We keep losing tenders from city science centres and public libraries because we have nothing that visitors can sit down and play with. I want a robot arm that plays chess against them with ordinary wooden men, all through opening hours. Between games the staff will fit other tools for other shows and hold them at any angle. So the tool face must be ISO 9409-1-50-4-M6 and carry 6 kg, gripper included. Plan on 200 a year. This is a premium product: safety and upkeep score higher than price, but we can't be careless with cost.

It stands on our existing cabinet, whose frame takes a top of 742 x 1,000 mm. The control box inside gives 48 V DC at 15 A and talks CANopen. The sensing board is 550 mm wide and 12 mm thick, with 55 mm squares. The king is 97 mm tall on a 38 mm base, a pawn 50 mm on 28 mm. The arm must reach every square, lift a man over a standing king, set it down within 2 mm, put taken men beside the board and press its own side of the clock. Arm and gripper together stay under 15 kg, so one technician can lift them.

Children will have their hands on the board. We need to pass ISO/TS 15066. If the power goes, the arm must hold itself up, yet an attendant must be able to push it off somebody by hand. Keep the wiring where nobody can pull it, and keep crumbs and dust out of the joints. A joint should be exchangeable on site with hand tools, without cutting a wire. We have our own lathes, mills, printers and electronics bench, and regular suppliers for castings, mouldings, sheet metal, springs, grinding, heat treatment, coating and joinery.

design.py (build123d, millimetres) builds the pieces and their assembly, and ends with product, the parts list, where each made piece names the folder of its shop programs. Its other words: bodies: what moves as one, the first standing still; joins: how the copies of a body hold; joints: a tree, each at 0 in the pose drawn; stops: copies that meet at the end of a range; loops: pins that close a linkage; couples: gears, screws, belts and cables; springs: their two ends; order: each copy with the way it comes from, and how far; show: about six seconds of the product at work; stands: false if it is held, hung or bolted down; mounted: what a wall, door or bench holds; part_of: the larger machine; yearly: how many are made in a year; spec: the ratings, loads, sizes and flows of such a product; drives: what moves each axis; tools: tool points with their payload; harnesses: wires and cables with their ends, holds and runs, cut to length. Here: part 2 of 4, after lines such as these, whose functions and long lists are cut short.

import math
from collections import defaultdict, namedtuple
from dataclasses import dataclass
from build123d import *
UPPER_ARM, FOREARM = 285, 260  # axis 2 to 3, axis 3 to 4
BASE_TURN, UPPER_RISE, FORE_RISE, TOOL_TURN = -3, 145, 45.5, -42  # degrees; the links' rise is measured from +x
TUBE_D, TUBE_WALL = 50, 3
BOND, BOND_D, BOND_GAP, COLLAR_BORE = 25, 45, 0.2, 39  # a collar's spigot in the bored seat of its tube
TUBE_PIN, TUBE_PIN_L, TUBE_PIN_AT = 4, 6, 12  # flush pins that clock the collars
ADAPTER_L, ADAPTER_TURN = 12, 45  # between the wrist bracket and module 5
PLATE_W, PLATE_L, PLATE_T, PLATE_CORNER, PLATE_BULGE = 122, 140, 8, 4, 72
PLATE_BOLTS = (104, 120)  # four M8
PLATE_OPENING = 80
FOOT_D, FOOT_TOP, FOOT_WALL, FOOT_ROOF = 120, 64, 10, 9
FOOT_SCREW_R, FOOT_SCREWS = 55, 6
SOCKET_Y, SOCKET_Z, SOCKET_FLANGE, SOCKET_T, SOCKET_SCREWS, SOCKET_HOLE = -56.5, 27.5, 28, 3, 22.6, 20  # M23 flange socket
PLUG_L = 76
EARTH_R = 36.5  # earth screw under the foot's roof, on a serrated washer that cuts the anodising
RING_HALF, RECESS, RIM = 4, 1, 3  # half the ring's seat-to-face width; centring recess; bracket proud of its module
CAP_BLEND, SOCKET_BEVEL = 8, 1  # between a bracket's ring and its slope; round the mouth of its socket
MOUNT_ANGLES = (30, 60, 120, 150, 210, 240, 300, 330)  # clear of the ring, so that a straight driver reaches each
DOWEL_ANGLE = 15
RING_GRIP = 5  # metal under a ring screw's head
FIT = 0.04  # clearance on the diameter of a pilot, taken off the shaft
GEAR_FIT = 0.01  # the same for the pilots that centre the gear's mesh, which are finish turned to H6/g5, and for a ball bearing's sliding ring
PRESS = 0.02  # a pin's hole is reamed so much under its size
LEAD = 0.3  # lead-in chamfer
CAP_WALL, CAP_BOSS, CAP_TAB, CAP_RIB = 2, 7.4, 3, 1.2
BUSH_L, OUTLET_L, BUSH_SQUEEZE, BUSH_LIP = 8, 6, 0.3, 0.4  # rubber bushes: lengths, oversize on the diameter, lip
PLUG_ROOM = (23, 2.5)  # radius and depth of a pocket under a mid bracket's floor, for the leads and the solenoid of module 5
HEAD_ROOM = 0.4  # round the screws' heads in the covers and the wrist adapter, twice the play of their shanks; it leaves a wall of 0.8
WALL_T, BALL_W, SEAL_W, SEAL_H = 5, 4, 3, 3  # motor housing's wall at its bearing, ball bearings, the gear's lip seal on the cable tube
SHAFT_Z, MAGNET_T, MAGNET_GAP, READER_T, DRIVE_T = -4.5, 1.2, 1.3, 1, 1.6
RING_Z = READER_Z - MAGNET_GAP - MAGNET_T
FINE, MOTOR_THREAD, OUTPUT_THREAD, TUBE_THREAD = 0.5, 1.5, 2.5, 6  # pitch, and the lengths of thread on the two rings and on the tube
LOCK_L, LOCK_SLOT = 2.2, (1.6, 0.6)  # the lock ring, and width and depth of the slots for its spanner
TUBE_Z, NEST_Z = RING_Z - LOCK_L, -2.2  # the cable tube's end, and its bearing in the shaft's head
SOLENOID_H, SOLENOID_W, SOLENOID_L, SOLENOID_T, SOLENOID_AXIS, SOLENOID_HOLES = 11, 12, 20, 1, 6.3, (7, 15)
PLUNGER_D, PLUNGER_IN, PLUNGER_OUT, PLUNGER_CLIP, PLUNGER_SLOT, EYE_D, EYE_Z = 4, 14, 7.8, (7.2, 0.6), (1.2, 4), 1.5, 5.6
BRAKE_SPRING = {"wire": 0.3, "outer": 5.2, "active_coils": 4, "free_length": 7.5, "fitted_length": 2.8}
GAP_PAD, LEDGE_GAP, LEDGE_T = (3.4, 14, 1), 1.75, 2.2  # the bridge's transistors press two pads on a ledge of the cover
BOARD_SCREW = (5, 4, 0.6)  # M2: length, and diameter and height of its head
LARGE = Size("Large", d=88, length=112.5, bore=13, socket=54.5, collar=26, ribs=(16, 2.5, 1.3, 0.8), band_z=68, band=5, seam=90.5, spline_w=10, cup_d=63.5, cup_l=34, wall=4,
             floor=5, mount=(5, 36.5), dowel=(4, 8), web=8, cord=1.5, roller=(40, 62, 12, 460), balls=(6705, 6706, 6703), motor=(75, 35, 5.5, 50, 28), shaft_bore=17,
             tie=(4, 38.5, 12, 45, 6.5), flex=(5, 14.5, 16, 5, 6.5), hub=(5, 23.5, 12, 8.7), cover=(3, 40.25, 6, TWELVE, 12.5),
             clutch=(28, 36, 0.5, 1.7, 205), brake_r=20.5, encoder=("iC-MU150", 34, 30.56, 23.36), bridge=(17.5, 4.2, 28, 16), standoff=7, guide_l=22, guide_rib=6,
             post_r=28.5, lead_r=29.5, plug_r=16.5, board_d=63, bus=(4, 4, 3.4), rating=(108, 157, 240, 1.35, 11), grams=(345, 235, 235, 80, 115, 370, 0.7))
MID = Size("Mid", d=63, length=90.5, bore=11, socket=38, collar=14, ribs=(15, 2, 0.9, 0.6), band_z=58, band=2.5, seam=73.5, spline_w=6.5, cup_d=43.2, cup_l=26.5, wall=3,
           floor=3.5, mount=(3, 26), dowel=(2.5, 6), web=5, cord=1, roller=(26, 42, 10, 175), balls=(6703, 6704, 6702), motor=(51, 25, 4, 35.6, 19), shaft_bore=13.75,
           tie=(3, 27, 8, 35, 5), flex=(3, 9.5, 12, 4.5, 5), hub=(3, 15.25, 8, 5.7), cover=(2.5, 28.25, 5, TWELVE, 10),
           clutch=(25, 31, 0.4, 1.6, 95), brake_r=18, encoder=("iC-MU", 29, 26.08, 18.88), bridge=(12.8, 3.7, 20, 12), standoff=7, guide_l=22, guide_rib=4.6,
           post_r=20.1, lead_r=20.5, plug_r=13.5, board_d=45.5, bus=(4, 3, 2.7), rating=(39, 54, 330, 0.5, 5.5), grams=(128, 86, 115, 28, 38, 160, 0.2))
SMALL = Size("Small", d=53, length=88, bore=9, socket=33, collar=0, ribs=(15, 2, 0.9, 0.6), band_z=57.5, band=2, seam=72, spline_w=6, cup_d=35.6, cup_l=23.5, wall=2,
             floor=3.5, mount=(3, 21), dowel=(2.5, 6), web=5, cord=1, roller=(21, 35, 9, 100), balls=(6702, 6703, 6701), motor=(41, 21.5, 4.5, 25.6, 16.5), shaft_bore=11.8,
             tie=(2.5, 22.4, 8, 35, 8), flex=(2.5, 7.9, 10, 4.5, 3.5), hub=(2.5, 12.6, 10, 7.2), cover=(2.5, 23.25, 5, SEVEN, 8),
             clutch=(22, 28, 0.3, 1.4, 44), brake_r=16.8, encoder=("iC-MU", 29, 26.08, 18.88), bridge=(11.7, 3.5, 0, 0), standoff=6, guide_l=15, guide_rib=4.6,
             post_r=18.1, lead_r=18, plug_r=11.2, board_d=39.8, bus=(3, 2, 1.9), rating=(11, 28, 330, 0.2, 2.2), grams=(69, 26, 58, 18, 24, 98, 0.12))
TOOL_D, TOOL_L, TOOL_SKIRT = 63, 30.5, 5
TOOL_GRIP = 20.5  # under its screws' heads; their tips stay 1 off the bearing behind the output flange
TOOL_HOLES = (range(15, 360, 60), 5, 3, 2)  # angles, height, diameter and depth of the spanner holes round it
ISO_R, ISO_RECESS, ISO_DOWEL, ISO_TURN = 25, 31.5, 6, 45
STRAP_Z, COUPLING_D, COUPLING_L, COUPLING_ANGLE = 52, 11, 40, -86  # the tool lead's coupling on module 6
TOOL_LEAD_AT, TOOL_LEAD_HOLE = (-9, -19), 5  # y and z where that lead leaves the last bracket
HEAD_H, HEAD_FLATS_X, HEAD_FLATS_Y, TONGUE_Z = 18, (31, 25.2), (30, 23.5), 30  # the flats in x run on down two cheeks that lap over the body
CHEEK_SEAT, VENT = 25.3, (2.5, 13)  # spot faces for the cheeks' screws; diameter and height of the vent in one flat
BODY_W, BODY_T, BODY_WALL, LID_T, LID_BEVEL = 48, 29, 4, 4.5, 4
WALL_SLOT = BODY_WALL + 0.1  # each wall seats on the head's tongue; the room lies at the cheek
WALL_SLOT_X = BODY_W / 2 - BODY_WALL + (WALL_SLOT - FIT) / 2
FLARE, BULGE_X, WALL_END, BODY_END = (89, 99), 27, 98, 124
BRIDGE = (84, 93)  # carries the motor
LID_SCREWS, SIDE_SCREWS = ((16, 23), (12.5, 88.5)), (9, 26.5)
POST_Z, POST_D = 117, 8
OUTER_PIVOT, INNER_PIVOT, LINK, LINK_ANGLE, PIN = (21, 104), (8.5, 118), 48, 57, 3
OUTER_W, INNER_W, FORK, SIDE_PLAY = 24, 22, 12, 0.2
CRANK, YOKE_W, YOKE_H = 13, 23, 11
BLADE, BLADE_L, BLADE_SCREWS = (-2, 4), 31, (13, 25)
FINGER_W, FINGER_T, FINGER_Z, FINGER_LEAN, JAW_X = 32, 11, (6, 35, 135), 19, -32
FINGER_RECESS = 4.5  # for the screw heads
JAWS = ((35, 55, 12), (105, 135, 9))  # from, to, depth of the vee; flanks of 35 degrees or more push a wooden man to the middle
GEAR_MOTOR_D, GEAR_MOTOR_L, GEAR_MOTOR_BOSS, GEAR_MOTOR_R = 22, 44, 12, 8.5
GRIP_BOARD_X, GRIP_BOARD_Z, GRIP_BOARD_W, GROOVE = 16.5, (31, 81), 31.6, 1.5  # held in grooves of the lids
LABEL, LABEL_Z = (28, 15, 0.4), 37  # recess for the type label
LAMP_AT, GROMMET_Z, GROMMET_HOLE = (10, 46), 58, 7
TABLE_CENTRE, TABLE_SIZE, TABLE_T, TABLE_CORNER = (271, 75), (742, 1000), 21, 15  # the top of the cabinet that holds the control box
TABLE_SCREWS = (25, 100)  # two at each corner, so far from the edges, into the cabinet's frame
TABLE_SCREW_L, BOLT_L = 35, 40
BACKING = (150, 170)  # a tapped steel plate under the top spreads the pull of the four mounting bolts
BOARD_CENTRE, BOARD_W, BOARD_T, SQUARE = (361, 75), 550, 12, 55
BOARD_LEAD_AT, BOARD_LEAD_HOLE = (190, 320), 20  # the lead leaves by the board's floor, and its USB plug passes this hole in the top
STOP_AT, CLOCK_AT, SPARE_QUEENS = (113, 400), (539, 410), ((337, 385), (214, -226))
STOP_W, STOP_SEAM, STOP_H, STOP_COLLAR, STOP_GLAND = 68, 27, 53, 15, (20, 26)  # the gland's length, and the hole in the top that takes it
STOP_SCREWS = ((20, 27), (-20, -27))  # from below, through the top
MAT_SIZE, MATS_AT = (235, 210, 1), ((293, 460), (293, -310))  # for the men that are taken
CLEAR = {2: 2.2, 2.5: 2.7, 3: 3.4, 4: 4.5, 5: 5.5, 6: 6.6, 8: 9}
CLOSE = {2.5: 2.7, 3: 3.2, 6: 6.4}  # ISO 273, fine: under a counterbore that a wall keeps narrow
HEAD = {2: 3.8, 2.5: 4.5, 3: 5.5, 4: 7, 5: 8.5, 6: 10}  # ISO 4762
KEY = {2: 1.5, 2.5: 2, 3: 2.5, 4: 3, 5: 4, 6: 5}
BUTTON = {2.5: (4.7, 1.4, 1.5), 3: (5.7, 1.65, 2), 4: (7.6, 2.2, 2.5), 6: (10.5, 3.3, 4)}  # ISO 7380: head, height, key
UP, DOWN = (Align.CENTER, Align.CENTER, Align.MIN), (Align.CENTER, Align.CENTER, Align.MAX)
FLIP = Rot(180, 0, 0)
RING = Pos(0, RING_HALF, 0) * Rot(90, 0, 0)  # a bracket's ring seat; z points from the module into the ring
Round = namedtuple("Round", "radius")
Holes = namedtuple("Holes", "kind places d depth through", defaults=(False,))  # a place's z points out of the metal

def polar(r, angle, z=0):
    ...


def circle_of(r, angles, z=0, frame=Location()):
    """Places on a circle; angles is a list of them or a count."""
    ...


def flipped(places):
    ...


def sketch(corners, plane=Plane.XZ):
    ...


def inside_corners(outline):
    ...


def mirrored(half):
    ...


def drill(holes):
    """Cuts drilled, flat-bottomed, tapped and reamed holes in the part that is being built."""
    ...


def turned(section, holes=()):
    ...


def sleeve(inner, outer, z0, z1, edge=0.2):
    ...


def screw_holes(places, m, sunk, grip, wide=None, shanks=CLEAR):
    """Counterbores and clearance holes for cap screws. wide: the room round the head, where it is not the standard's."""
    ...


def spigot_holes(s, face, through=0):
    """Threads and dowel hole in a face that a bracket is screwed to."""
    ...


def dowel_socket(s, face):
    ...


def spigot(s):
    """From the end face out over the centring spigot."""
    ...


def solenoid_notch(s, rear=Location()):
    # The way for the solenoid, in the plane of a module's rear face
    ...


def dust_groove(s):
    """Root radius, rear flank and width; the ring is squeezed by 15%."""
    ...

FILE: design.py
def make_motor_ring(s):
    """A threaded nose draws it against the shaft's end, and a lip centres it there. Two notches in its bore take a spanner."""
    bore, nose, lip, outer, end = s.tube_ball.bore / 2 + 0.3, s.motor_thread / 2, s.barrel_r, s.encoder[1] / 2, MAGNET_T + MOTOR_THREAD - 0.1
    with BuildPart() as ring:
        revolve(sketch([(bore, 0), (outer, 0), (outer, MAGNET_T), (lip + 1, MAGNET_T), (lip + 1, MAGNET_T + 0.6), (lip, MAGNET_T + 0.6), (lip, MAGNET_T),
                        (nose, MAGNET_T), (nose, end, 0.2), (nose - 1.2, end), (nose - 1.2, MAGNET_T), (bore, MAGNET_T)]), Axis.Z)
        Box(2 * bore + 1, LOCK_SLOT[0], MAGNET_T, align=UP, mode=Mode.SUBTRACT)
    return ring.part


def make_output_ring(s):
    """Its hub is threaded at the rear, and slides on the tube and in the tube's bearing. Two holes in its steel back take a spanner."""
    thread, bore, hub, outer, end = s.tube_thread / 2, s.tube_r - 0.2 + FIT / 2, (s.tube_ball.bore - GEAR_FIT) / 2, s.encoder[1] / 2, NEST_Z + BALL_W - 0.6 - RING_Z
    return turned([(thread, 0), (outer, 0), (outer, MAGNET_T), (hub, MAGNET_T), (hub, end, LEAD), (bore, end), (bore, OUTPUT_THREAD), (thread, OUTPUT_THREAD)],
                  [Holes("flat", flipped(circle_of(s.tube_r + 2.5, 2)), LOCK_SLOT[0], MAGNET_T / 2)])


def make_gap_pad():
    with BuildPart() as pad:
        Box(*GAP_PAD, align=DOWN)
    return pad.part


def make_dust_ring(s):
    with BuildPart() as ring:
        Torus(dust_groove(s)[0] + 0.425 * s.cord, s.cord / 2)
    return ring.part


def solenoid_threads():
    return [Pos(-SOLENOID_AXIS, 0, -z) * Rot(0, -90, 0) for z in SOLENOID_HOLES]


def make_solenoid():
    """A steel U round the coil, behind z = 0; its base lies toward -x."""
    bobbin, inside = SOLENOID_H - SOLENOID_AXIS, SOLENOID_L - 2 * SOLENOID_T
    with BuildPart() as solenoid:
        with Locations((-SOLENOID_AXIS, 0, -SOLENOID_L / 2)):
            Box(SOLENOID_H, SOLENOID_W, SOLENOID_L, align=(Align.MIN, Align.CENTER, Align.CENTER))
            with Locations((SOLENOID_T, 0)):
                Box(SOLENOID_H, SOLENOID_W, inside, align=(Align.MIN, Align.CENTER, Align.CENTER), mode=Mode.SUBTRACT)
        with Locations((0, 0, -SOLENOID_L / 2)):
            Cylinder(bobbin - 0.4, inside)
            with Locations((0, 0, inside / 2 - 0.5), (0, 0, 0.5 - inside / 2)):
                Box(2 * bobbin, SOLENOID_W - 0.5, 1)
        drill([Holes("flat", [Location()], PLUNGER_D + 0.2, PLUNGER_IN), Holes("tap", solenoid_threads(), 2, SOLENOID_T, True)])
    return solenoid.part


def make_plunger():
    with BuildPart() as plunger:
        with Locations((0, 0, -PLUNGER_IN)):
            Cylinder(PLUNGER_D / 2, PLUNGER_IN + PLUNGER_OUT, align=UP)
        with Locations((0, 0, BRAKE_SPRING["fitted_length"])):
            Cylinder(PLUNGER_CLIP[0] / 2, PLUNGER_CLIP[1], align=UP)
        with Locations((0, 0, PLUNGER_OUT)):
            Box(2 * PLUNGER_D, *PLUNGER_SLOT, align=DOWN, mode=Mode.SUBTRACT)
        with Locations(Pos(0, 0, EYE_Z) * Rot(90, 0, 0)):
            Cylinder((EYE_D - PRESS) / 2, 2 * PLUNGER_D, mode=Mode.SUBTRACT)
    return plunger.part


def make_header():
    with BuildPart() as header:
        Box(3, 6.35, 1.5, align=DOWN)
        with GridLocations(1.27, 1.27, 2, 5):
            Box(0.4, 0.4, 5, align=DOWN)
    return header.part


def make_stacking_socket():
    with BuildPart() as socket:
        Box(3, 6.75, 4.4, align=UP)
        with Locations((0, 0, 1)), GridLocations(1.27, 1.27, 2, 5):
            Box(0.4, 0.4, 4.4, align=UP, mode=Mode.SUBTRACT)
    return socket.part


def make_standoff(length):
    with BuildPart() as standoff:
        with BuildSketch():
            RegularPolygon(1.5, 6, major_radius=False)
        extrude(amount=length)
        Cylinder(1, 3, align=DOWN)
        with Locations((0, 0, length)):
            Cylinder(1, 4, align=DOWN, mode=Mode.SUBTRACT)
    return standoff.part


# ================================================================ ring bracket: socket along -z, its module toward +y, its cap toward -y
TOOL_LEAD_EXIT = Pos(-SMALL.r - RIM, *TOOL_LEAD_AT) * Rot(0, -90, 0)


def floor_of(s):
    return Pos(0, 0, -s.socket)


def cap_side(s):
    """What lies before the ring's face and above the 45 degree slope, in y and z."""
    return [(-RING_HALF, -RING_HALF, Round(CAP_BLEND)), (-RING_HALF, s.d), (-s.d, s.d), (-s.d, -s.d)]


def bracket_section(s):
    r, end = s.r + RIM, -s.socket - RECESS
    return [(0, -s.socket), (s.pilot_r, -s.socket), (s.pilot_r, end, LEAD), (r, end, SOCKET_BEVEL), (r, r), (0, r)]


def bracket_holes(s):
    m, r = s.mount
    seat = s.floor - s.socket
    return [*screw_holes(circle_of(r, MOUNT_ANGLES, 2 * RING_HALF, RING), m, 2 * RING_HALF - RING_GRIP, RING_GRIP, 0.5),
            Holes("flat", circle_of(r, MOUNT_ANGLES, -s.r / 3), math.ceil(s.d / 9), -s.r / 3 - seat),
            Holes("drill", flipped(circle_of(r, MOUNT_ANGLES, -s.socket)), CLEAR[m], s.floor, True),
            Holes("flat", [floor_of(s) * FLIP], s.way_d, s.socket - s.opening_r + 5, True),  # cable way
            dowel_socket(s, RING), dowel_socket(s, floor_of(s)),
            Holes("drill", circle_of(s.tab_r, [90], 2 * RING_HALF, RING), CAP_TAB + 0.2, CAP_TAB + 0.5),
            Holes("flat", [Pos(0, -s.r, s.cap_screw_z) * Rot(90, 0, 0)], 8, s.r + s.cap_seat_y),
            Holes("tap", [Pos(0, s.cap_seat_y, s.cap_screw_z) * Rot(90, 0, 0)], 2.5, 6),
            *[Holes("flat", [TOOL_LEAD_EXIT], TOOL_LEAD_HOLE, s.r + RIM - 4, True)] * (s is SMALL)]


def make_bracket(s):
    face = RING_HALF + RECESS
    with BuildPart() as bracket:
        revolve(sketch(bracket_section(s)), Axis.Z)
        with BuildSketch(Plane.XZ):  # the ring's crown
            Rectangle(2 * s.d, s.d, align=(Align.CENTER, Align.MIN))
            with Locations((0, -0.2)):
                Circle(s.r + RIM + 0.1, mode=Mode.SUBTRACT)
        extrude(amount=s.d, both=True, mode=Mode.SUBTRACT)
        extrude(sketch(cap_side(s), Plane.YZ), s.d, both=True, mode=Mode.SUBTRACT)
        with BuildSketch(Plane.XZ.offset(-face)):  # saddle for the module
            Circle(s.r + 0.4)
        extrude(amount=-s.d, mode=Mode.SUBTRACT)
        extrude(sketch([(face, -1), (s.d, face - 1 - s.d), (s.d, s.d), (face, s.d)], Plane.YZ), s.d, both=True, mode=Mode.SUBTRACT)  # its horns slope away
        with BuildSketch(Plane.XZ.offset(RING_HALF)) as room:  # way in to the ring screws, with a rib for the cap's screw
            Circle(s.r - 2.2)
            with Locations((0, s.cap_screw_z + 3)):
                Rectangle(6, s.r, align=(Align.CENTER, Align.MAX), mode=Mode.SUBTRACT)
            fillet(room.vertices().group_by(Axis.Y)[0], s.mount[0] + 0.3)
        extrude(amount=s.d, mode=Mode.SUBTRACT)
        with Locations(RING):
            add(turned([(0, -RECESS), (s.pilot_r + LEAD, -RECESS), (s.pilot_r, LEAD - RECESS), (s.pilot_r, 0), (s.opening_r - 1.5, 0),
                        (s.opening_r - 1.5, 2 * RING_HALF), (0, 2 * RING_HALF)]), mode=Mode.SUBTRACT)
        if s is not LARGE:
            extrude(solenoid_notch(s, RING * FLIP), -2 * RING_HALF, mode=Mode.SUBTRACT)
        if s is MID:
            with Locations(floor_of(s)):
                Cylinder(*PLUG_ROOM, align=UP, mode=Mode.SUBTRACT)
        drill(bracket_holes(s))
    return bracket.part


def make_cable_bush(hole, bore, length=BUSH_L, lip=BUSH_LIP):
    # Rubber between wires and metal; its lip lies on the face z = 0
    r = (hole + BUSH_SQUEEZE) / 2
    mouth = [(r, 0), (r + lip, 0), (r + lip, -lip), (bore / 2, -lip, 0.1)] if lip else [(r, 0), (bore / 2, 0, 0.1)]
    return turned([(bore / 2, length, 0.1), (r, length, 0.2), *mouth])


def dome(r):
    """A ball's upper half on a cylinder."""
    return turned([(0, -r - 5), (r, -r - 5), (r, r, Round(r)), (0, r)])


def cap_features(s):
    """Screw boss, a rib that ends in the locating tab, and the screw's stepped hole, all along y with draft."""
    at_screw, length = Pos(0, s.cap_seat_y, s.cap_screw_z) * Rot(90, 0, 0), s.r + s.cap_seat_y
    reach = math.sqrt((s.r - CAP_WALL) ** 2 - (s.tab_r - CAP_TAB) ** 2)
    boss = turned([(0, 0), (CAP_BOSS / 2 - 0.2, 0), (CAP_BOSS / 2, length - 1), (0, length - 1)])
    with BuildPart() as tab:
        with BuildSketch():
            Rectangle(CAP_RIB, CAP_TAB - 0.2)
        extrude(amount=CAP_TAB, taper=-0.5)
        with BuildSketch(Plane.XY.offset(CAP_TAB)), Locations((0, -CAP_TAB / 2)):
            Rectangle(CAP_RIB + 0.06, s.r / 3, align=(Align.CENTER, Align.MIN))
        extrude(amount=reach, taper=-0.5)
    hole = turned([(0, 0), (1.35, 0), (1.45, length - 3), (2.45, length - 3), (2.55, length + 1), (0, length + 1)])
    return at_screw * boss, Pos(0, CAP_TAB - RING_HALF, s.tab_r) * Rot(90, 0, 0) * tab.part & dome(s.r - 0.4), at_screw * hole


def make_cap(s):
    boss, tab, hole = cap_features(s)
    with BuildPart() as cap:
        add(dome(s.r))
        add(dome(s.r - CAP_WALL), mode=Mode.SUBTRACT)
        extrude(sketch(cap_side(s), Plane.YZ), s.d, both=True, mode=Mode.INTERSECT)
        add([boss, tab])
        add(hole, mode=Mode.SUBTRACT)
    return cap.part


# ================================================================ tubes, collars, foot and tool flange
def collar_section(s):
    r, nose, end = TUBE_D / 2, (BOND_D - BOND_GAP) / 2, s.collar + BOND
    flare = [(s.r, 16, Round(11)), (r, 21, Round(6))] if s is LARGE else [(s.r, 7.5, Round(5)), (r, 11.5, Round(4))]
    hollow = [(COLLAR_BORE / 2, 14, Round(3)), (s.opening_r - 4, 10), (s.opening_r - 4, 0, 0.5)] if s is LARGE else [(COLLAR_BORE / 2, 0, 0.5)]
    return [*spigot(s), *flare, (r, s.collar), (nose, s.collar), (nose, end, 0.8), (COLLAR_BORE / 2, end, 0.5), *hollow]


def tube_pins(z):
    return [Pos(0, 0, z) * Rot(0, side, 0) * Pos(0, 0, TUBE_D / 2) for side in (90, -90)]


def collar_holes(s):
    return spigot_holes(s, FLIP) + [Holes("drill", tube_pins(s.collar + TUBE_PIN_AT), TUBE_PIN + 0.2, TUBE_PIN_L + 0.5, True)]  # the epoxy fills these round the pins


def make_collar(s):
    return turned(collar_section(s), collar_holes(s))


UPPER_TUBE = UPPER_ARM - LARGE.socket - LARGE.collar - MID.socket - MID.collar
FORE_TUBE = FOREARM - 2 * (MID.socket + MID.collar)


def tube_section(length):
    r, seat, deep = TUBE_D / 2, BOND_D / 2, BOND + 1
    return [(seat, 0, LEAD), (r, 0, LEAD), (r, length, LEAD), (seat, length, LEAD), (seat, length - deep), (r - TUBE_WALL, length - deep), (r - TUBE_WALL, deep), (seat, deep)]


def tube_holes(length):
    return [Holes("ream", tube_pins(TUBE_PIN_AT) + tube_pins(length - TUBE_PIN_AT), TUBE_PIN - PRESS, TUBE_WALL + 0.5, True)]


def make_tube(length):
    return turned(tube_section(length), tube_holes(length))


ADAPTER_SEAT = Pos(0, 0, ADAPTER_L) * Rot(0, 0, ADAPTER_TURN)  # module 5 stands here


def wrist_adapter_section():
    top, bore = ADAPTER_L + RECESS, SMALL.opening_r - 1
    return [(bore, 0, 0.5), *spigot(MID), (MID.r, 8.5, Round(5)), (SMALL.r, top), (SMALL.pilot_r, top, LEAD), (SMALL.pilot_r, ADAPTER_L), (bore, ADAPTER_L, 1)]


def wrist_adapter_holes():
    face = ADAPTER_SEAT * FLIP
    return [*spigot_holes(MID, FLIP), dowel_socket(SMALL, face),
            *screw_holes(circle_of(SMALL.mount[1], MOUNT_ANGLES, ADAPTER_L, face), 3, ADAPTER_L - RING_GRIP, RING_GRIP, HEAD_ROOM, CLOSE)]


def make_wrist_adapter():
    with BuildPart() as adapter:
        revolve(sketch(wrist_adapter_section()), Axis.Z)
        extrude(solenoid_notch(SMALL, ADAPTER_SEAT), -ADAPTER_L, mode=Mode.SUBTRACT)
        drill(wrist_adapter_holes())
    return adapter.part


def tool_flange_section():
    r, skirt, bore = TOOL_D / 2, SMALL.r + 0.4, 14
    return [(bore, 0, 0.5), (SMALL.pilot_r, 0), (SMALL.pilot_r, -RECESS, LEAD), (skirt, -RECESS), (skirt, -TOOL_SKIRT, LEAD), (r, -TOOL_SKIRT, 2), (r, TOOL_L, 0.5),
            (ISO_RECESS / 2, TOOL_L, 0.5), (ISO_RECESS / 2, TOOL_L - 6), (bore, TOOL_L - 6)]


def tool_flange_holes():
    return [*screw_holes(circle_of(SMALL.mount[1], MOUNT_ANGLES, TOOL_L), 3, TOOL_L - TOOL_GRIP, TOOL_GRIP), dowel_socket(SMALL, Location()),
            Holes("tap", circle_of(ISO_R, 4, TOOL_L), 6, 12), Holes("ream", circle_of(ISO_R, [ISO_TURN], TOOL_L), ISO_DOWEL, 6)]


def spanner_holes():
    angles, z, *size = TOOL_HOLES
    return Holes("drill", [Rot(0, 0, angle) * Pos(TOOL_D / 2, 0, z) * Rot(0, 90, 0) for angle in angles], *size)


def make_tool_flange():
    return turned(tool_flange_section(), [*tool_flange_holes(), spanner_holes()])


FOOT_SEAT = Pos(0, 0, FOOT_TOP) * Rot(0, 0, 90)  # module 1 stands here
SOCKET = Pos(0, SOCKET_Y, SOCKET_Z) * Rot(90, 0, 0)
EARTH = Pos(0, EARTH_R, FOOT_TOP - FOOT_ROOF) * FLIP


def foot_section():
    r, roof, top, opening = FOOT_D / 2, FOOT_TOP - FOOT_ROOF, FOOT_TOP + RECESS, LARGE.opening_r - 0.5
    return [(r - FOOT_WALL, PLATE_T, 0.5), (r, PLATE_T, LEAD), (r, 42, Round(24)), (LARGE.r, 60, Round(10)), (LARGE.r, top, 0.2), (LARGE.pilot_r, top, LEAD),
            (LARGE.pilot_r, FOOT_TOP), (opening, FOOT_TOP, 0.5), (opening, roof), (41.5, roof), (41.5, 53), (r - FOOT_WALL, 43)]


def socket_screws(z=0):
    return [SOCKET * Pos(0, 0, z) * p for p in GridLocations(SOCKET_SCREWS, SOCKET_SCREWS, 2, 2).local_locations]


def foot_holes():
    wall = -SOCKET_Y - (FOOT_D / 2 - FOOT_WALL) + 2
    return [Holes("drill", circle_of(LARGE.mount[1], MOUNT_ANGLES, frame=FOOT_SEAT), CLEAR[5], FOOT_ROOF, True), dowel_socket(LARGE, FOOT_SEAT * FLIP),
            Holes("tap", flipped(circle_of(FOOT_SCREW_R, FOOT_SCREWS, PLATE_T)), 5, 11), Holes("tap", [EARTH * Pos(0, 0, -FOOT_ROOF) * FLIP], 4, FOOT_ROOF, True),
            Holes("flat", [SOCKET], SOCKET_HOLE, wall, True), Holes("tap", socket_screws(), 3, wall, True)]


def make_foot():
    with BuildPart() as foot:
        revolve(sketch(foot_section()), Axis.Z)
        with Locations(SOCKET):  # flat for the socket
            Box(FOOT_D, FOOT_D, FOOT_WALL, align=UP, mode=Mode.SUBTRACT)
        drill(foot_holes())
    return foot.part


def base_plate_holes():
    return screw_holes(flipped(circle_of(FOOT_SCREW_R, FOOT_SCREWS)), 5, 5.2, PLATE_T - 5.2, 1)


def make_base_plate():
    with BuildPart() as plate:
        with BuildSketch():
            add(sketch(mirrored([(PLATE_W / 2, -PLATE_L / 2, PLATE_CORNER), (PLATE_BULGE, 0, Round(FOOT_D)), (PLATE_W / 2, PLATE_L / 2, PLATE_CORNER)]), Plane.XY))
            Circle(PLATE_OPENING / 2, mode=Mode.SUBTRACT)
            with GridLocations(*PLATE_BOLTS, 2, 2):
                Circle(CLEAR[8] / 2, mode=Mode.SUBTRACT)
        extrude(amount=PLATE_T)
        drill(base_plate_holes())
    return plate.part


def backing_plate_holes():
    return [Holes("tap", [p * Pos(0, 0, PLATE_T) for p in BOLTS], 8, PLATE_T, True)]


def make_backing_plate():
    with BuildPart() as plate:
        with BuildSketch():
            RectangleRounded(*BACKING, 10)
            Circle(PLATE_OPENING / 2, mode=Mode.SUBTRACT)
        extrude(amount=PLATE_T)
        drill(backing_plate_holes())
    return plate.part


def make_base_socket():
    with BuildPart() as socket:
        with BuildSketch():
            RectangleRounded(SOCKET_FLANGE, SOCKET_FLANGE, 3)
            with GridLocations(SOCKET_SCREWS, SOCKET_SCREWS, 2, 2):
                Circle(CLEAR[3] / 2, mode=Mode.SUBTRACT)
        extrude(amount=SOCKET_T)
        Cylinder(11.5, 18, align=UP)
        Cylinder(SOCKET_HOLE / 2 - 0.1, 9, align=DOWN)
    return socket.part


def make_base_plug():
    with BuildPart() as plug:
        revolve(sketch([(0, 18), (11.5, 18), (11.5, 6), (13.5, 6, 0.8), (13.5, 24, 0.8), (12, 24), (12, 26), (13, 26, 0.5), (13, 60, 1), (11, 60), (11, PLUG_L, 1.5), (0, PLUG_L)]), Axis.Z)
        with Locations((0, 0, 8)), PolarLocations(13.8, 18):  # flutes of the coupling nut
            Box(2, 2, 14, align=UP, mode=Mode.SUBTRACT)
        with BuildSketch(Plane.XY.offset(63)):  # gland nut
            RegularPolygon(12, 6, major_radius=False)
            Circle(13.2, mode=Mode.INTERSECT)
        extrude(amount=8)
    return plug.part


# ================================================================ gripper
def across(x, z, half, sides=(1, -1)):
    """Places on the faces y = -half and y = half."""
    return [Pos(x, -side * half, z) * Rot(90 * side, 0, 0) for side in sides]


def side_screws(x):
    return [Pos(side * x, y, SIDE_SCREWS[1]) * Rot(0, 90 * side, 0) for side in (1, -1) for y in (SIDE_SCREWS[0], -SIDE_SCREWS[0])]


def head_bolts(z):
    return circle_of(ISO_R, [ISO_TURN + 90 * k for k in range(4)], z)


def gripper_head_section():
    pilot = ISO_RECESS / 2 - FIT / 2
    return [(9, -3, 0.5), (pilot, -3, 0.5), (pilot, 0), (TOOL_D / 2, 0), (TOOL_D / 2, TONGUE_Z), (9, TONGUE_Z, 0.5)]


def gripper_head_holes():
    x, z = LID_SCREWS[0]
    return [*screw_holes(head_bolts(TONGUE_Z), 6, TONGUE_Z - 7, 7, 0.5, CLOSE), Holes("flat", flipped(circle_of(ISO_R, [0])), ISO_DOWEL + 0.1, 6.5),
            Holes("tap", across(x, z, BODY_T / 2) + across(-x, z, BODY_T / 2), 2.5, 8.5),
            *screw_holes(side_screws(HEAD_FLATS_X[0]), 2.5, HEAD_FLATS_X[0] - CHEEK_SEAT, CHEEK_SEAT - BODY_W / 2, 0.6), Holes("tap", side_screws(BODY_W / 2 - BODY_WALL), 2.5, 6),
            Holes("flat", across(0, VENT[1], sum(HEAD_FLATS_Y) / 2, [-1]), VENT[0], sum(HEAD_FLATS_Y) / 2 - 8.5, True)]


def make_gripper_head():
    with BuildPart() as head:
        revolve(sketch(gripper_head_section()), Axis.Z)
        for plane, (top, bottom), z in ((Plane.XZ, HEAD_FLATS_X, TONGUE_Z), (Plane.YZ, HEAD_FLATS_Y, HEAD_H)):
            extrude(sketch(mirrored([(top, -5), (top, 0), (bottom, z), (bottom, TONGUE_Z + 1)]), plane), TOOL_D, both=True, mode=Mode.INTERSECT)
        with BuildSketch(Plane.XY.offset(HEAD_H)):
            Circle(TOOL_D)
            Rectangle(TOOL_D, BODY_T, mode=Mode.SUBTRACT)
            with GridLocations(2 * WALL_SLOT_X, 0, 2, 1):  # the body's walls enter between the tongue and the cheeks
                Rectangle(WALL_SLOT, BODY_T + 1)
        extrude(amount=TONGUE_Z, mode=Mode.SUBTRACT)
        drill(gripper_head_holes())
    return head.part


def body_outline():
    return mirrored([(BODY_W / 2, HEAD_H), (BODY_W / 2, FLARE[0], Round(20)), (BULGE_X, FLARE[1], Round(15)), (BULGE_X, 111, Round(14)), (14, BODY_END, Round(14))])


def motor_screws(z):
    return circle_of(GEAR_MOTOR_R, (45, 135, 225, 315), z)


def gripper_frame_holes():
    x, z = LID_SCREWS[1]
    return [Holes("tap", across(x, z, BODY_T / 2) + across(-x, z, BODY_T / 2), 2.5, 9),
            Holes("drill", side_screws(BODY_W / 2), CLEAR[2.5], BODY_WALL, True), *screw_holes(motor_screws(BRIDGE[1]), 2, 4, BRIDGE[1] - BRIDGE[0] - 4, 0.4),
            Holes("flat", [Pos(0, 0, BRIDGE[1])], GEAR_MOTOR_BOSS + 0.1, BRIDGE[1] - BRIDGE[0], True),
            Holes("drill", [Pos(BODY_W / 2, *LAMP_AT) * Rot(0, 90, 0)], 3, BODY_WALL, True),
            Holes("drill", [Pos(-BODY_W / 2, 0, GROMMET_Z) * Rot(0, -90, 0)], GROMMET_HOLE, BODY_WALL, True)]


def make_gripper_frame():
    inside = BODY_W / 2 - BODY_WALL
    with BuildPart() as frame:
        extrude(sketch(body_outline()), BODY_T / 2, both=True)
        extrude(sketch(mirrored([(inside, 0), (inside, BRIDGE[0], Round(5.2))])), BODY_T, both=True, mode=Mode.SUBTRACT)
        extrude(sketch(mirrored([(inside, BRIDGE[1], Round(5.2)), (inside, WALL_END), (BODY_W, WALL_END), (BODY_W, BODY_END + 1)])), BODY_T, both=True, mode=Mode.SUBTRACT)
        drill(gripper_frame_holes())
    return frame.part


def lid_screws(half):
    return [across(side * x, z, half, [1])[0] for x, z in LID_SCREWS for side in (1, -1)] + across(0, POST_Z, half, [1])


def gripper_lid_holes():
    outside = BODY_T / 2 + LID_T
    return [*screw_holes(lid_screws(outside), 2.5, 2, LID_T - 2, 0.6),
            Holes("ream", [across(side * INNER_PIVOT[0], INNER_PIVOT[1], -BODY_T / 2, [-1])[0] for side in (1, -1)], PIN + 0.1, LID_T, True),
            Holes("flat", [across(side * OUTER_PIVOT[0], OUTER_PIVOT[1], -BODY_T / 2, [-1])[0] for side in (1, -1)], PIN + 0.1, 3.2)]


def make_gripper_lid():
    with BuildPart() as lid:
        extrude(sketch(body_outline(), Plane.XZ.offset(BODY_T / 2)), LID_T, dir=(0, -1, 0))
        chamfer(lid.faces().sort_by(Axis.Y)[0].edges().sort_by(Axis.Z)[1:], LID_BEVEL)
        with BuildSketch(Plane.XZ.offset(BODY_T / 2)):  # grooves for the board; two, so that both lids are alike
            with Locations(*[(side * (GRIP_BOARD_X - DRIVE_T / 2), sum(GRIP_BOARD_Z) / 2) for side in (1, -1)]):
                SlotOverall(GRIP_BOARD_Z[1] - GRIP_BOARD_Z[0] + 1.2, DRIVE_T + 0.2, rotation=90)
        extrude(amount=GROOVE, mode=Mode.SUBTRACT)
        with BuildSketch(Plane.XZ.offset(BODY_T / 2 + LID_T)), Locations((0, LABEL_Z)):
            RectangleRounded(*LABEL[:2], 2.2)
        extrude(amount=-LABEL[2], mode=Mode.SUBTRACT)
        drill(gripper_lid_holes())
    return lid.part


def lid_post_section():
    return [(0, 0), (POST_D / 2, 0, LEAD), (POST_D / 2, BODY_T, LEAD), (0, BODY_T)]


def lid_post_holes():
    return [Holes("tap", [FLIP, Pos(0, 0, BODY_T)], 2.5, 9)]


def make_lid_post():
    return turned(lid_post_section(), lid_post_holes())


CRANK_AT = (-CRANK * math.cos(math.radians(LINK_ANGLE)), -CRANK * math.sin(math.radians(LINK_ANGLE)))  # in a link's own x and z


def link_holes(outer):
    hub = BODY_T / 2 - SIDE_PLAY / 2
    return [Holes("ream", [across(x, z, hub, [1])[0] for x, z in [(0, 0), (0, LINK)] + [CRANK_AT] * outer], PIN - PRESS, 2 * hub, True)]


def link_forks(outer):
    """Middle, width, length and corner radius of the gaps for the fingertip and the yoke, whose corners stay clear of these radii."""
    return [(LINK + 1, FORK, 18, 2.2)] + [(-12.5, FORK, 18, 2.2)] * outer


def link_windows(outer):
    return [(z, (OUTER_W if outer else INNER_W) - 9, length, 3) for z, length in ((17, 18), (33.5, 8))]

def make_link(outer):
    """From its pivot along z to its forked knuckle. The outer link has a forked crank as well."""
    width, thick, eye = (OUTER_W, 7, 4.5) if outer else (INNER_W, 5, 3.5)
    with BuildPart() as link:
        with BuildSketch(Plane.XZ) as side:
            Rectangle(thick, LINK, align=(Align.CENTER, Align.MIN))
            with Locations((0, 0), (0, LINK)):
                Circle(eye)
            if outer:
                SlotCenterPoint((CRANK_AT[0] / 2, CRANK_AT[1] / 2), CRANK_AT, 6)
            fillet(inside_corners(side), 5.2)
        extrude(amount=width / 2, both=True)
        Cylinder(3, BODY_T - SIDE_PLAY, rotation=(90, 0, 0))  # thrust bosses between the lids
        with BuildSketch(Plane.YZ):
            for z, *gap in link_forks(outer) + link_windows(outer):
                with Locations((0, z)):
                    RectangleRounded(*gap)
        extrude(amount=2 * CRANK, both=True, mode=Mode.SUBTRACT)
        drill(link_holes(outer))
    return link.part


KNUCKLE = (OUTER_PIVOT[0] - INNER_PIVOT[0], OUTER_PIVOT[1] - INNER_PIVOT[1])  # the outer knuckle, from the inner one


def fingertip_holes():
    return [Holes("ream", [across(x, z, FORK / 2, [1])[0] for x, z in ((0, 0), KNUCKLE)], PIN + 0.07, FORK, True),
            Holes("tap", [Pos(BLADE[0], 0, z) * Rot(0, -90, 0) for z in BLADE_SCREWS], 4, BLADE[1] - BLADE[0], True)]


def make_fingertip():
    width = FORK - SIDE_PLAY
    with BuildPart() as tip:
        with BuildSketch(Plane.XZ) as side:
            SlotCenterPoint((KNUCKLE[0] / 2, KNUCKLE[1] / 2), KNUCKLE, 7.5)
            with Locations((BLADE[0], 0)):
                Rectangle(BLADE[1] - BLADE[0], BLADE_L, align=Align.MIN)
            fillet(inside_corners(side), 3.2)
        extrude(amount=width / 2, both=True)
        fillet(tip.edges().filter_by(Axis.X).group_by(Axis.Z)[-1], 5)
        drill(fingertip_holes())
    return tip.part


def make_finger():
    (top, bend, end), back = FINGER_Z, BLADE[0]
    with BuildPart() as finger:
        extrude(sketch([(back, top), (back, bend), (back - FINGER_LEAN, end, 1), (JAW_X, end), (JAW_X, top)]), FINGER_W / 2, both=True)
        inside = [(back - FINGER_T - FINGER_LEAN * (z - bend) / (end - bend), z) for z in (JAWS[0][1], JAWS[1][0])]
        for gap in ([(back - FINGER_T, top), (back - FINGER_T, bend)], inside):
            extrude(sketch([*gap, (JAW_X, gap[1][1]), (JAW_X, gap[0][1])]), FINGER_W, both=True, mode=Mode.SUBTRACT)
        for start, stop, depth in JAWS:  # vees that centre a chessman's head and base
            vee = [(JAW_X, 3 - FINGER_W / 2), (JAW_X + depth, 0, Round(6)), (JAW_X, FINGER_W / 2 - 3)]
            extrude(sketch(vee, Plane.XY.offset(start)), stop - start, dir=(0, 0, 1), mode=Mode.SUBTRACT)
        recess = [(back - FINGER_T + x, side * y) for side in (1, -1) for x, y in [(FINGER_RECESS, 5), (0, 5.5 + FINGER_RECESS)][::side]]
        extrude(sketch(recess, Plane.XY.offset(top + 1.5)), 23, dir=(0, 0, 1), mode=Mode.SUBTRACT)
        drill([Holes("drill", [Pos(back, 0, z) * Rot(0, 90, 0) for z in BLADE_SCREWS], CLEAR[4], FINGER_T, True)])
    return finger.part


def yoke_holes():
    return [Holes("tap", [Pos(0, 0, YOKE_H / 2)], 6, YOKE_H, True)]


def make_yoke():
    with BuildPart() as yoke:
        with BuildSketch(Plane.XZ):
            Rectangle(YOKE_W, YOKE_H)
            with Locations((YOKE_W / 2, 0), (-YOKE_W / 2, 0)):
                SlotCenterToCenter(YOKE_W - 2 * (OUTER_PIVOT[0] - CRANK) + 1, PIN + 0.1, mode=Mode.SUBTRACT)
        extrude(amount=(FORK - SIDE_PLAY) / 2, both=True)
        drill(yoke_holes())
    return yoke.part


def make_gear_motor():
    r, rear = GEAR_MOTOR_D / 2, BRIDGE[0] - GEAR_MOTOR_L
    return turned([(0, rear), (r, rear, 0.5), (r, BRIDGE[0], 0.4), (GEAR_MOTOR_BOSS / 2, BRIDGE[0]), (GEAR_MOTOR_BOSS / 2, BRIDGE[0] + 4, LEAD),
                   (2.03, BRIDGE[0] + 4), (2.03, BRIDGE[0] - 8), (0, BRIDGE[0] - 8)], [Holes("flat", motor_screws(BRIDGE[0]), 2, 4)])


def make_lead_screw():
    end = POST_Z - POST_D / 2 - 1
    return turned([(0, BRIDGE[0] - 7.9), (2, BRIDGE[0] - 7.9), (2, BRIDGE[0] + 4.1), (3, BRIDGE[0] + 4.1), (3, end, 0.6), (0, end)])


def make_gripper_board():
    with BuildPart() as board:
        Box(GRIP_BOARD_Z[1] - GRIP_BOARD_Z[0], GRIP_BOARD_W, DRIVE_T, align=UP)
    return board.part


def make_grommet():
    r = GROMMET_HOLE / 2
    return turned([(1.5, -BODY_WALL - 1), (r + 1, -BODY_WALL - 1, 0.5), (r + 1, -BODY_WALL), (r, -BODY_WALL), (r, 0), (r + 1.5, 0), (r + 1.5, 2, Round(1)), (1.5, 2)])


def make_coupling():
    r, half = COUPLING_D / 2, COUPLING_L / 2
    return turned([(0, -half), (r - 1, -half, 1), (r, 0), (r, 9, 0.5), (r - 1, 9), (r - 1, 11), (r, 11, 0.5), (r, half, 1), (0, half)])


def make_cable_tie(r, bundle=0):
    """Closed round a tube of radius r, and round a bundle that lies across it at +x."""
    with BuildPart() as tie:
        Cylinder(r + 1, 3.6)
        with Locations(polar(r + 2.5, 90 if bundle else 0)):
            Box(5, 5, 6)
            with Locations(Rot(0, 0, 90 if bundle else 0)):  # its tail
                Box(10, 1, 3.6, align=(Align.MIN, Align.CENTER, Align.CENTER))
        if bundle:
            with Locations(Pos(r + 1 + bundle / 2, 0) * Rot(90, 0, 0)):
                Cylinder(bundle / 2 + 0.8, 3.6)
                Cylinder(bundle / 2, 2 * r, mode=Mode.SUBTRACT)
        Cylinder(r, 8, mode=Mode.SUBTRACT)
    return tie.part


# ================================================================ standard parts
def with_socket(section, key, depth):
    with BuildPart() as screw:
        revolve(sketch(section), Axis.Z)
        with BuildSketch(Plane.XY.offset(section[-1][1])):
            RegularPolygon(key / 2, 6, major_radius=False)
        extrude(amount=-depth, mode=Mode.SUBTRACT)
    return screw.part


def make_cap_screw(m, length):
    return with_socket([(0, -length), (m / 2, -length, 0.12 * m), (m / 2, 0), (HEAD[m] / 2, 0), (HEAD[m] / 2, m, 0.1 * m), (0, m)], KEY[m], 0.55 * m)


def make_board_screw():
    length, head, high = BOARD_SCREW
    return with_socket([(0, -length), (1, -length, 0.2), (1, 0), (head / 2, 0), (head / 2, high, 0.2), (0, high)], 1.3, 0.5)


def make_button_screw(m, length):
    d, high, key = BUTTON[m]
    return with_socket([(0, -length), (m / 2, -length, 0.12 * m), (m / 2, 0), (d / 2, 0), (d / 2, 0.2 * high), (0.4 * d, 0.65 * high), (0.22 * d, high), (0, high)], key, 0.6 * high)


def make_hexagon_bolt():
    with BuildPart() as bolt:
        with BuildSketch(Plane.XY.offset(-BOLT_L)):
            RegularPolygon(6.5, 6, major_radius=False)
        extrude(amount=BOLT_L + 6)
        revolve(sketch([(0, -BOLT_L), (4, -BOLT_L, 0.6), (4, 0), (7.6, 0), (7.6, 5.3, 1), (0, 5.3)]), Axis.Z, mode=Mode.INTERSECT)
    return bolt.part


def make_washer(bore, outside, thickness):
    return turned(sleeve(bore / 2, outside / 2, 0, thickness, 0))


def make_dowel(d, length):
    return turned([(0, 0), (d / 2, 0, d / 10), (d / 2, length, d / 10), (0, length)])


# ================================================================ what the robot plays with
CHESSMEN = {"pawn": (14, 50), "rook": (16, 56), "knight": (16, 64), "bishop": (16, 72), "queen": (18, 85), "king": (19, 97)}  # base radius, height
BACK_RANK = ("rook", "knight", "bishop", "queen", "king", "bishop", "knight", "rook")


def make_chessman(kind):
    r, h = CHESSMEN[kind]
    base = [(0, 0), (r, 0), (r, 4), (r - 1, 5), (r, 7), (r - 1, 12, Round(4)), (0.65 * r, 15), (0.7 * r, 17)]
    neck = round(0.62 * h)
    stem = [(0.36 * r, 25, Round(12)), (0.28 * r, neck - 2), (0.6 * r, neck), (0.6 * r, neck + 1.5), (0.3 * r, neck + 3)]
    top = {"pawn": [*stem, (8, h - 14, Round(4)), (8, h, Round(8)), (0, h)],
           "rook": [(9, 24), (8, h - 16), (12, h - 13), (12, h), (8, h), (8, h - 5), (0, h - 5)],
           "knight": [(0, 17)],
           "bishop": [*stem, (9.5, h - 17, Round(7)), (2, h - 5), (3, h - 3), (2, h), (0, h)],
           "queen": [*stem, (7, h - 18), (12, h - 9), (6, h - 7), (2, h - 5), (3, h - 3), (2, h), (0, h)],
           "king": [*stem, (7, h - 30), (12, h - 18), (3, h - 15), (0, h - 15)]}[kind]
    with BuildPart() as man:
        revolve(sketch(base + top), Axis.Z)
        if kind == "knight":
            extrude(sketch([(-9, 16), (9, 16), (11, 28, Round(8)), (2, 44), (14, 41, Round(2)), (17, 48, Round(2)), (3, 59), (1, h), (-14, 54, Round(14))]), 5.5, both=True)
        if kind == "rook":
            with Locations((0, 0, h)), PolarLocations(10, 6):
                Box(8, 3, 8, mode=Mode.SUBTRACT)
        if kind == "king":
            extrude(sketch(mirrored([(2, h - 16), (2, h - 9), (6, h - 9), (6, h - 5), (2, h - 5), (2, h)]), Plane.YZ), 2, both=True)
    return man.part


BOLTS = GridLocations(*PLATE_BOLTS, 2, 2).local_locations


def table_screws():
    return [Pos(*TABLE_CENTRE) * p for x, y in (TABLE_SCREWS, TABLE_SCREWS[::-1]) for p in GridLocations(TABLE_SIZE[0] - 2 * x, TABLE_SIZE[1] - 2 * y, 2, 2).local_locations]


def stop_screws():
    return [Pos(*STOP_AT) * Pos(*spot) for spot in STOP_SCREWS]


def table_top_holes():
    cables = [Holes("drill", flipped([Pos(*spot)]), d, TABLE_T, True) for spot, d in ((STOP_AT, STOP_GLAND[1]), (BOARD_LEAD_AT, BOARD_LEAD_HOLE))]
    return [Holes("drill", flipped(spots), CLEAR[m], TABLE_T, True) for spots, m in ((BOLTS, 8), (table_screws(), 6), (stop_screws(), 4))] + cables


def make_table_top():
    with BuildPart() as top:
        with BuildSketch(), Locations(TABLE_CENTRE):
            RectangleRounded(*TABLE_SIZE, TABLE_CORNER)
        extrude(amount=TABLE_T)
        drill(table_top_holes())
    return top.part


def make_chessboard():
    with BuildPart() as board:
        Box(BOARD_W, BOARD_W, BOARD_T, align=UP)
        chamfer(board.edges().group_by(Axis.Z)[-1], 1)
    return board.part


def make_mat():
    with BuildPart() as mat:
        Box(*MAT_SIZE, align=UP)
    return mat.part


CLOCK_FACE = Plane((0, -30, 24), (1, 0, 0), (0, -48, 40))


def make_clock():
    with BuildPart() as clock:
        extrude(sketch([(-50, 0), (50, 0), (40, 48, Round(5)), (-10, 48, Round(5))], Plane.YZ), 75, both=True)
    return clock.part


def make_clock_rocker():
    with BuildPart() as rocker:
        extrude(sketch([(-69, 48), (69, 48), (69, 56, Round(2)), (-69, 51, Round(2))], Plane.XZ.offset(-15)), 15, both=True)
    return rocker.part


def make_clock_display():
    with BuildPart() as display:
        with BuildSketch(CLOCK_FACE):
            RectangleRounded(138, 50, 3)
        extrude(amount=0.8)
        with BuildSketch(CLOCK_FACE), Locations((0, -19)), GridLocations(26, 0, 5, 1):  # keys
            SlotOverall(15, 6)
        extrude(amount=2)
    return display.part


def make_stop_box():
    with BuildPart() as box:
        with BuildSketch():
            RectangleRounded(STOP_W, STOP_W, 6)
        extrude(amount=STOP_SEAM)
        drill([Holes("flat", [Pos(*spot) * FLIP for spot in STOP_SCREWS], 4, 10)])
    return box.part


def make_stop_lid():
    with BuildPart() as lid:
        with BuildSketch(Plane.XY.offset(STOP_SEAM)):
            RectangleRounded(STOP_W, STOP_W, 6)
        extrude(amount=STOP_H - STOP_SEAM)
        fillet(lid.edges().group_by(Axis.Z)[-1], 3)
        with Locations((0, 0, STOP_H)), GridLocations(STOP_W - 16, STOP_W - 16, 2, 2):  # wells of its screws
            Hole(3.5, 8)
    return lid.part


def make_stop_gland():
    """It points down from the box's floor, inside the top."""
    with BuildPart() as gland:
        with BuildSketch():
            RegularPolygon(11, 6)
        extrude(amount=-STOP_GLAND[0])
        chamfer(gland.edges().group_by(Axis.Z)[0], 2.5)
    return gland.part


def make_stop_collar():
    return turned([(0, STOP_H), (14.5, STOP_H), (14.5, STOP_H + STOP_COLLAR, 1), (0, STOP_H + STOP_COLLAR)])


def make_stop_button():
    neck = STOP_H + STOP_COLLAR
    return turned([(0, neck), (16, neck), (17, neck + 8), (20, neck + 10), (20, neck + 17, Round(4)), (14, neck + 17, 0.4), (14, neck + 16), (0, neck + 16)])


# ================================================================ where the links stand
def frame(origin, z, y):
    return TABLE * Rot(0, 0, BASE_TURN) * Plane(origin, y.cross(z), z).location


def at(place, *point):
    return [round(v, 3) for v in (place * Pos(*point or (0, 0, 0))).position]


def way(place, *direction):
    return [round(v, 6) for v in (place * Pos(*direction or (0, 0, 1))).position - place.position]


TABLE = Pos(0, 0, TABLE_SCREW_L)
UNDERSIDE = TABLE * Pos(0, 0, -TABLE_T)
EX, EY, EZ = Vector(1, 0, 0), Vector(0, 1, 0), Vector(0, 0, 1)
ALONG_UPPER, ALONG_FORE = EX.rotate(Axis.Y, -UPPER_RISE), EX.rotate(Axis.Y, -FORE_RISE)
SHOULDER = EZ * (FOOT_TOP + LARGE.length + LARGE.socket)  # 231 above the table
ELBOW = SHOULDER + ALONG_UPPER * UPPER_ARM
WRIST = ELBOW + ALONG_FORE * FOREARM
FAR = EY * (LARGE.length + 2 * RING_HALF)  # 120.5 to the plane of upper arm and tool
NEAR = FAR - EY * (MID.length + 2 * RING_HALF)
WRIST_L = MID.socket + ADAPTER_L + SMALL.length + SMALL.socket  # 171
BRACKETS = [frame(SHOULDER, EZ, EY), frame(SHOULDER + FAR, -ALONG_UPPER, -EY), frame(ELBOW + FAR, ALONG_UPPER, -EY), frame(ELBOW + NEAR, -ALONG_FORE, EY),
            frame(WRIST + NEAR, ALONG_FORE, EY), frame(WRIST + FAR, -EX, -EY), frame(WRIST + FAR + EX * WRIST_L, EX, -EZ)]
BRACKET_SIZES = (LARGE, LARGE, MID, MID, MID, MID, SMALL)
BRACKET_BODIES = ("shoulder", "upper arm", "upper arm", "forearm", "forearm", "wrist", "wrist end")
UNDER = [b * floor_of(s) * FLIP for b, s in zip(BRACKETS, BRACKET_SIZES)]  # of what is screwed to each floor

Joint = namedtuple("Joint", "name size on moves rear output range")
ELBOW_BEND, TOOL_LEAD_WRAP = UPPER_RISE - FORE_RISE, 100
AXES = [Joint("base", LARGE, "foot", "shoulder", TABLE * FOOT_SEAT, UNDER[0] * FLIP, [-360 - BASE_TURN, 360 - BASE_TURN]),
        Joint("shoulder", LARGE, "shoulder", "upper arm", BRACKETS[0] * RING * FLIP, BRACKETS[1] * RING, [UPPER_RISE - 90 - 360, UPPER_RISE - 90 + 360]),
        Joint("elbow", MID, "upper arm", "forearm", BRACKETS[2] * RING * FLIP, BRACKETS[3] * RING, [ELBOW_BEND - 160, ELBOW_BEND + 160]),
        Joint("wrist 1", MID, "forearm", "wrist", BRACKETS[4] * RING * FLIP, BRACKETS[5] * RING, [-FORE_RISE - 360, -FORE_RISE + 360]),
        Joint("wrist 2", SMALL, "wrist", "wrist end", UNDER[5] * ADAPTER_SEAT, UNDER[6] * FLIP, [-360, 360]),
        Joint("tool roll", SMALL, "wrist end", "hand", BRACKETS[6] * RING * FLIP,
              BRACKETS[6] * RING * FLIP * Pos(0, 0, SMALL.length) * Rot(0, 0, -90 - TOOL_TURN - ISO_TURN), [-360 - TOOL_LEAD_WRAP, 360 - TOOL_LEAD_WRAP])]
HAND = AXES[5].output * Pos(0, 0, TOOL_L) * Rot(0, 0, ISO_TURN)
STRAP = AXES[5].rear * Rot(0, 0, -90 - COUPLING_ANGLE) * Pos(0, 0, STRAP_Z)
COUPLING = STRAP * Pos(SMALL.r + 1 + COUPLING_D / 2, 0) * Rot(90, 0, 0)
GROMMET = HAND * Pos(-BODY_W / 2, 0, GROMMET_Z) * Rot(0, -90, 0)
GRIP_BOARD = HAND * Pos(GRIP_BOARD_X, 0, sum(GRIP_BOARD_Z) / 2) * Rot(0, -90, 0)

# ================================================================ copies, joins and the order of assembly
# Cap screws are of class 12.9. All screws that clamp metal on metal, but the earth screw, are set with medium threadlocker
places, bodies, joins, joints, couples, drives, loops, stops, springs, order = defaultdict(list), {"foot": []}, [], [], [], [], [], [], [], []


def new(piece, body, *spots):
    """Notes copies of a piece, and gives their names."""
    names = [f"{piece}-{len(places[piece]) + k + 1}" for k in range(len(spots))]
    places[piece] += spots
    bodies.setdefault(body, []).extend(names)
    return names


def fit(steps, piece, body, spots, comes=None, travel=120, **joined):
    """Puts copies in at the next step; they come along their own z unless told. joined: the kind of join, and the copy."""
    spots = spots if isinstance(spots, list) else [spots]
    names = new(piece, body, *spots)
    steps.append({"put": names, "from": comes or way(spots[0]), "travel": travel})
    joins.extend([name, other, kind] for name in names for kind, other in joined.items())
    return names[0]


def bring(steps, name, group, comes, travel=150):
    steps += [{"group": name, "steps": group}, {"put": ["@" + name], "from": comes, "travel": travel}]


def cap_screw(m, length):
    return f"Cap screw M{m:g}x{length:g}"


def on(place, spots):
    return [place * spot for spot in spots]


def fit_dowel(steps, s, body, face, holder):
    fit(steps, "Dowel {:g}x{:g}".format(*s.dowel), body, circle_of(s.mount[1], [DOWEL_ANGLE], -s.dowel[1] / 2, face), travel=20, press=holder)


def hinge(name, fixed, moving, place, axis=(0, 0, 1), **more):
    joints.append({"name": name, "type": "hinge", "on": fixed, "moves": moving, "at": at(place), "axis": way(place, *axis), **more})
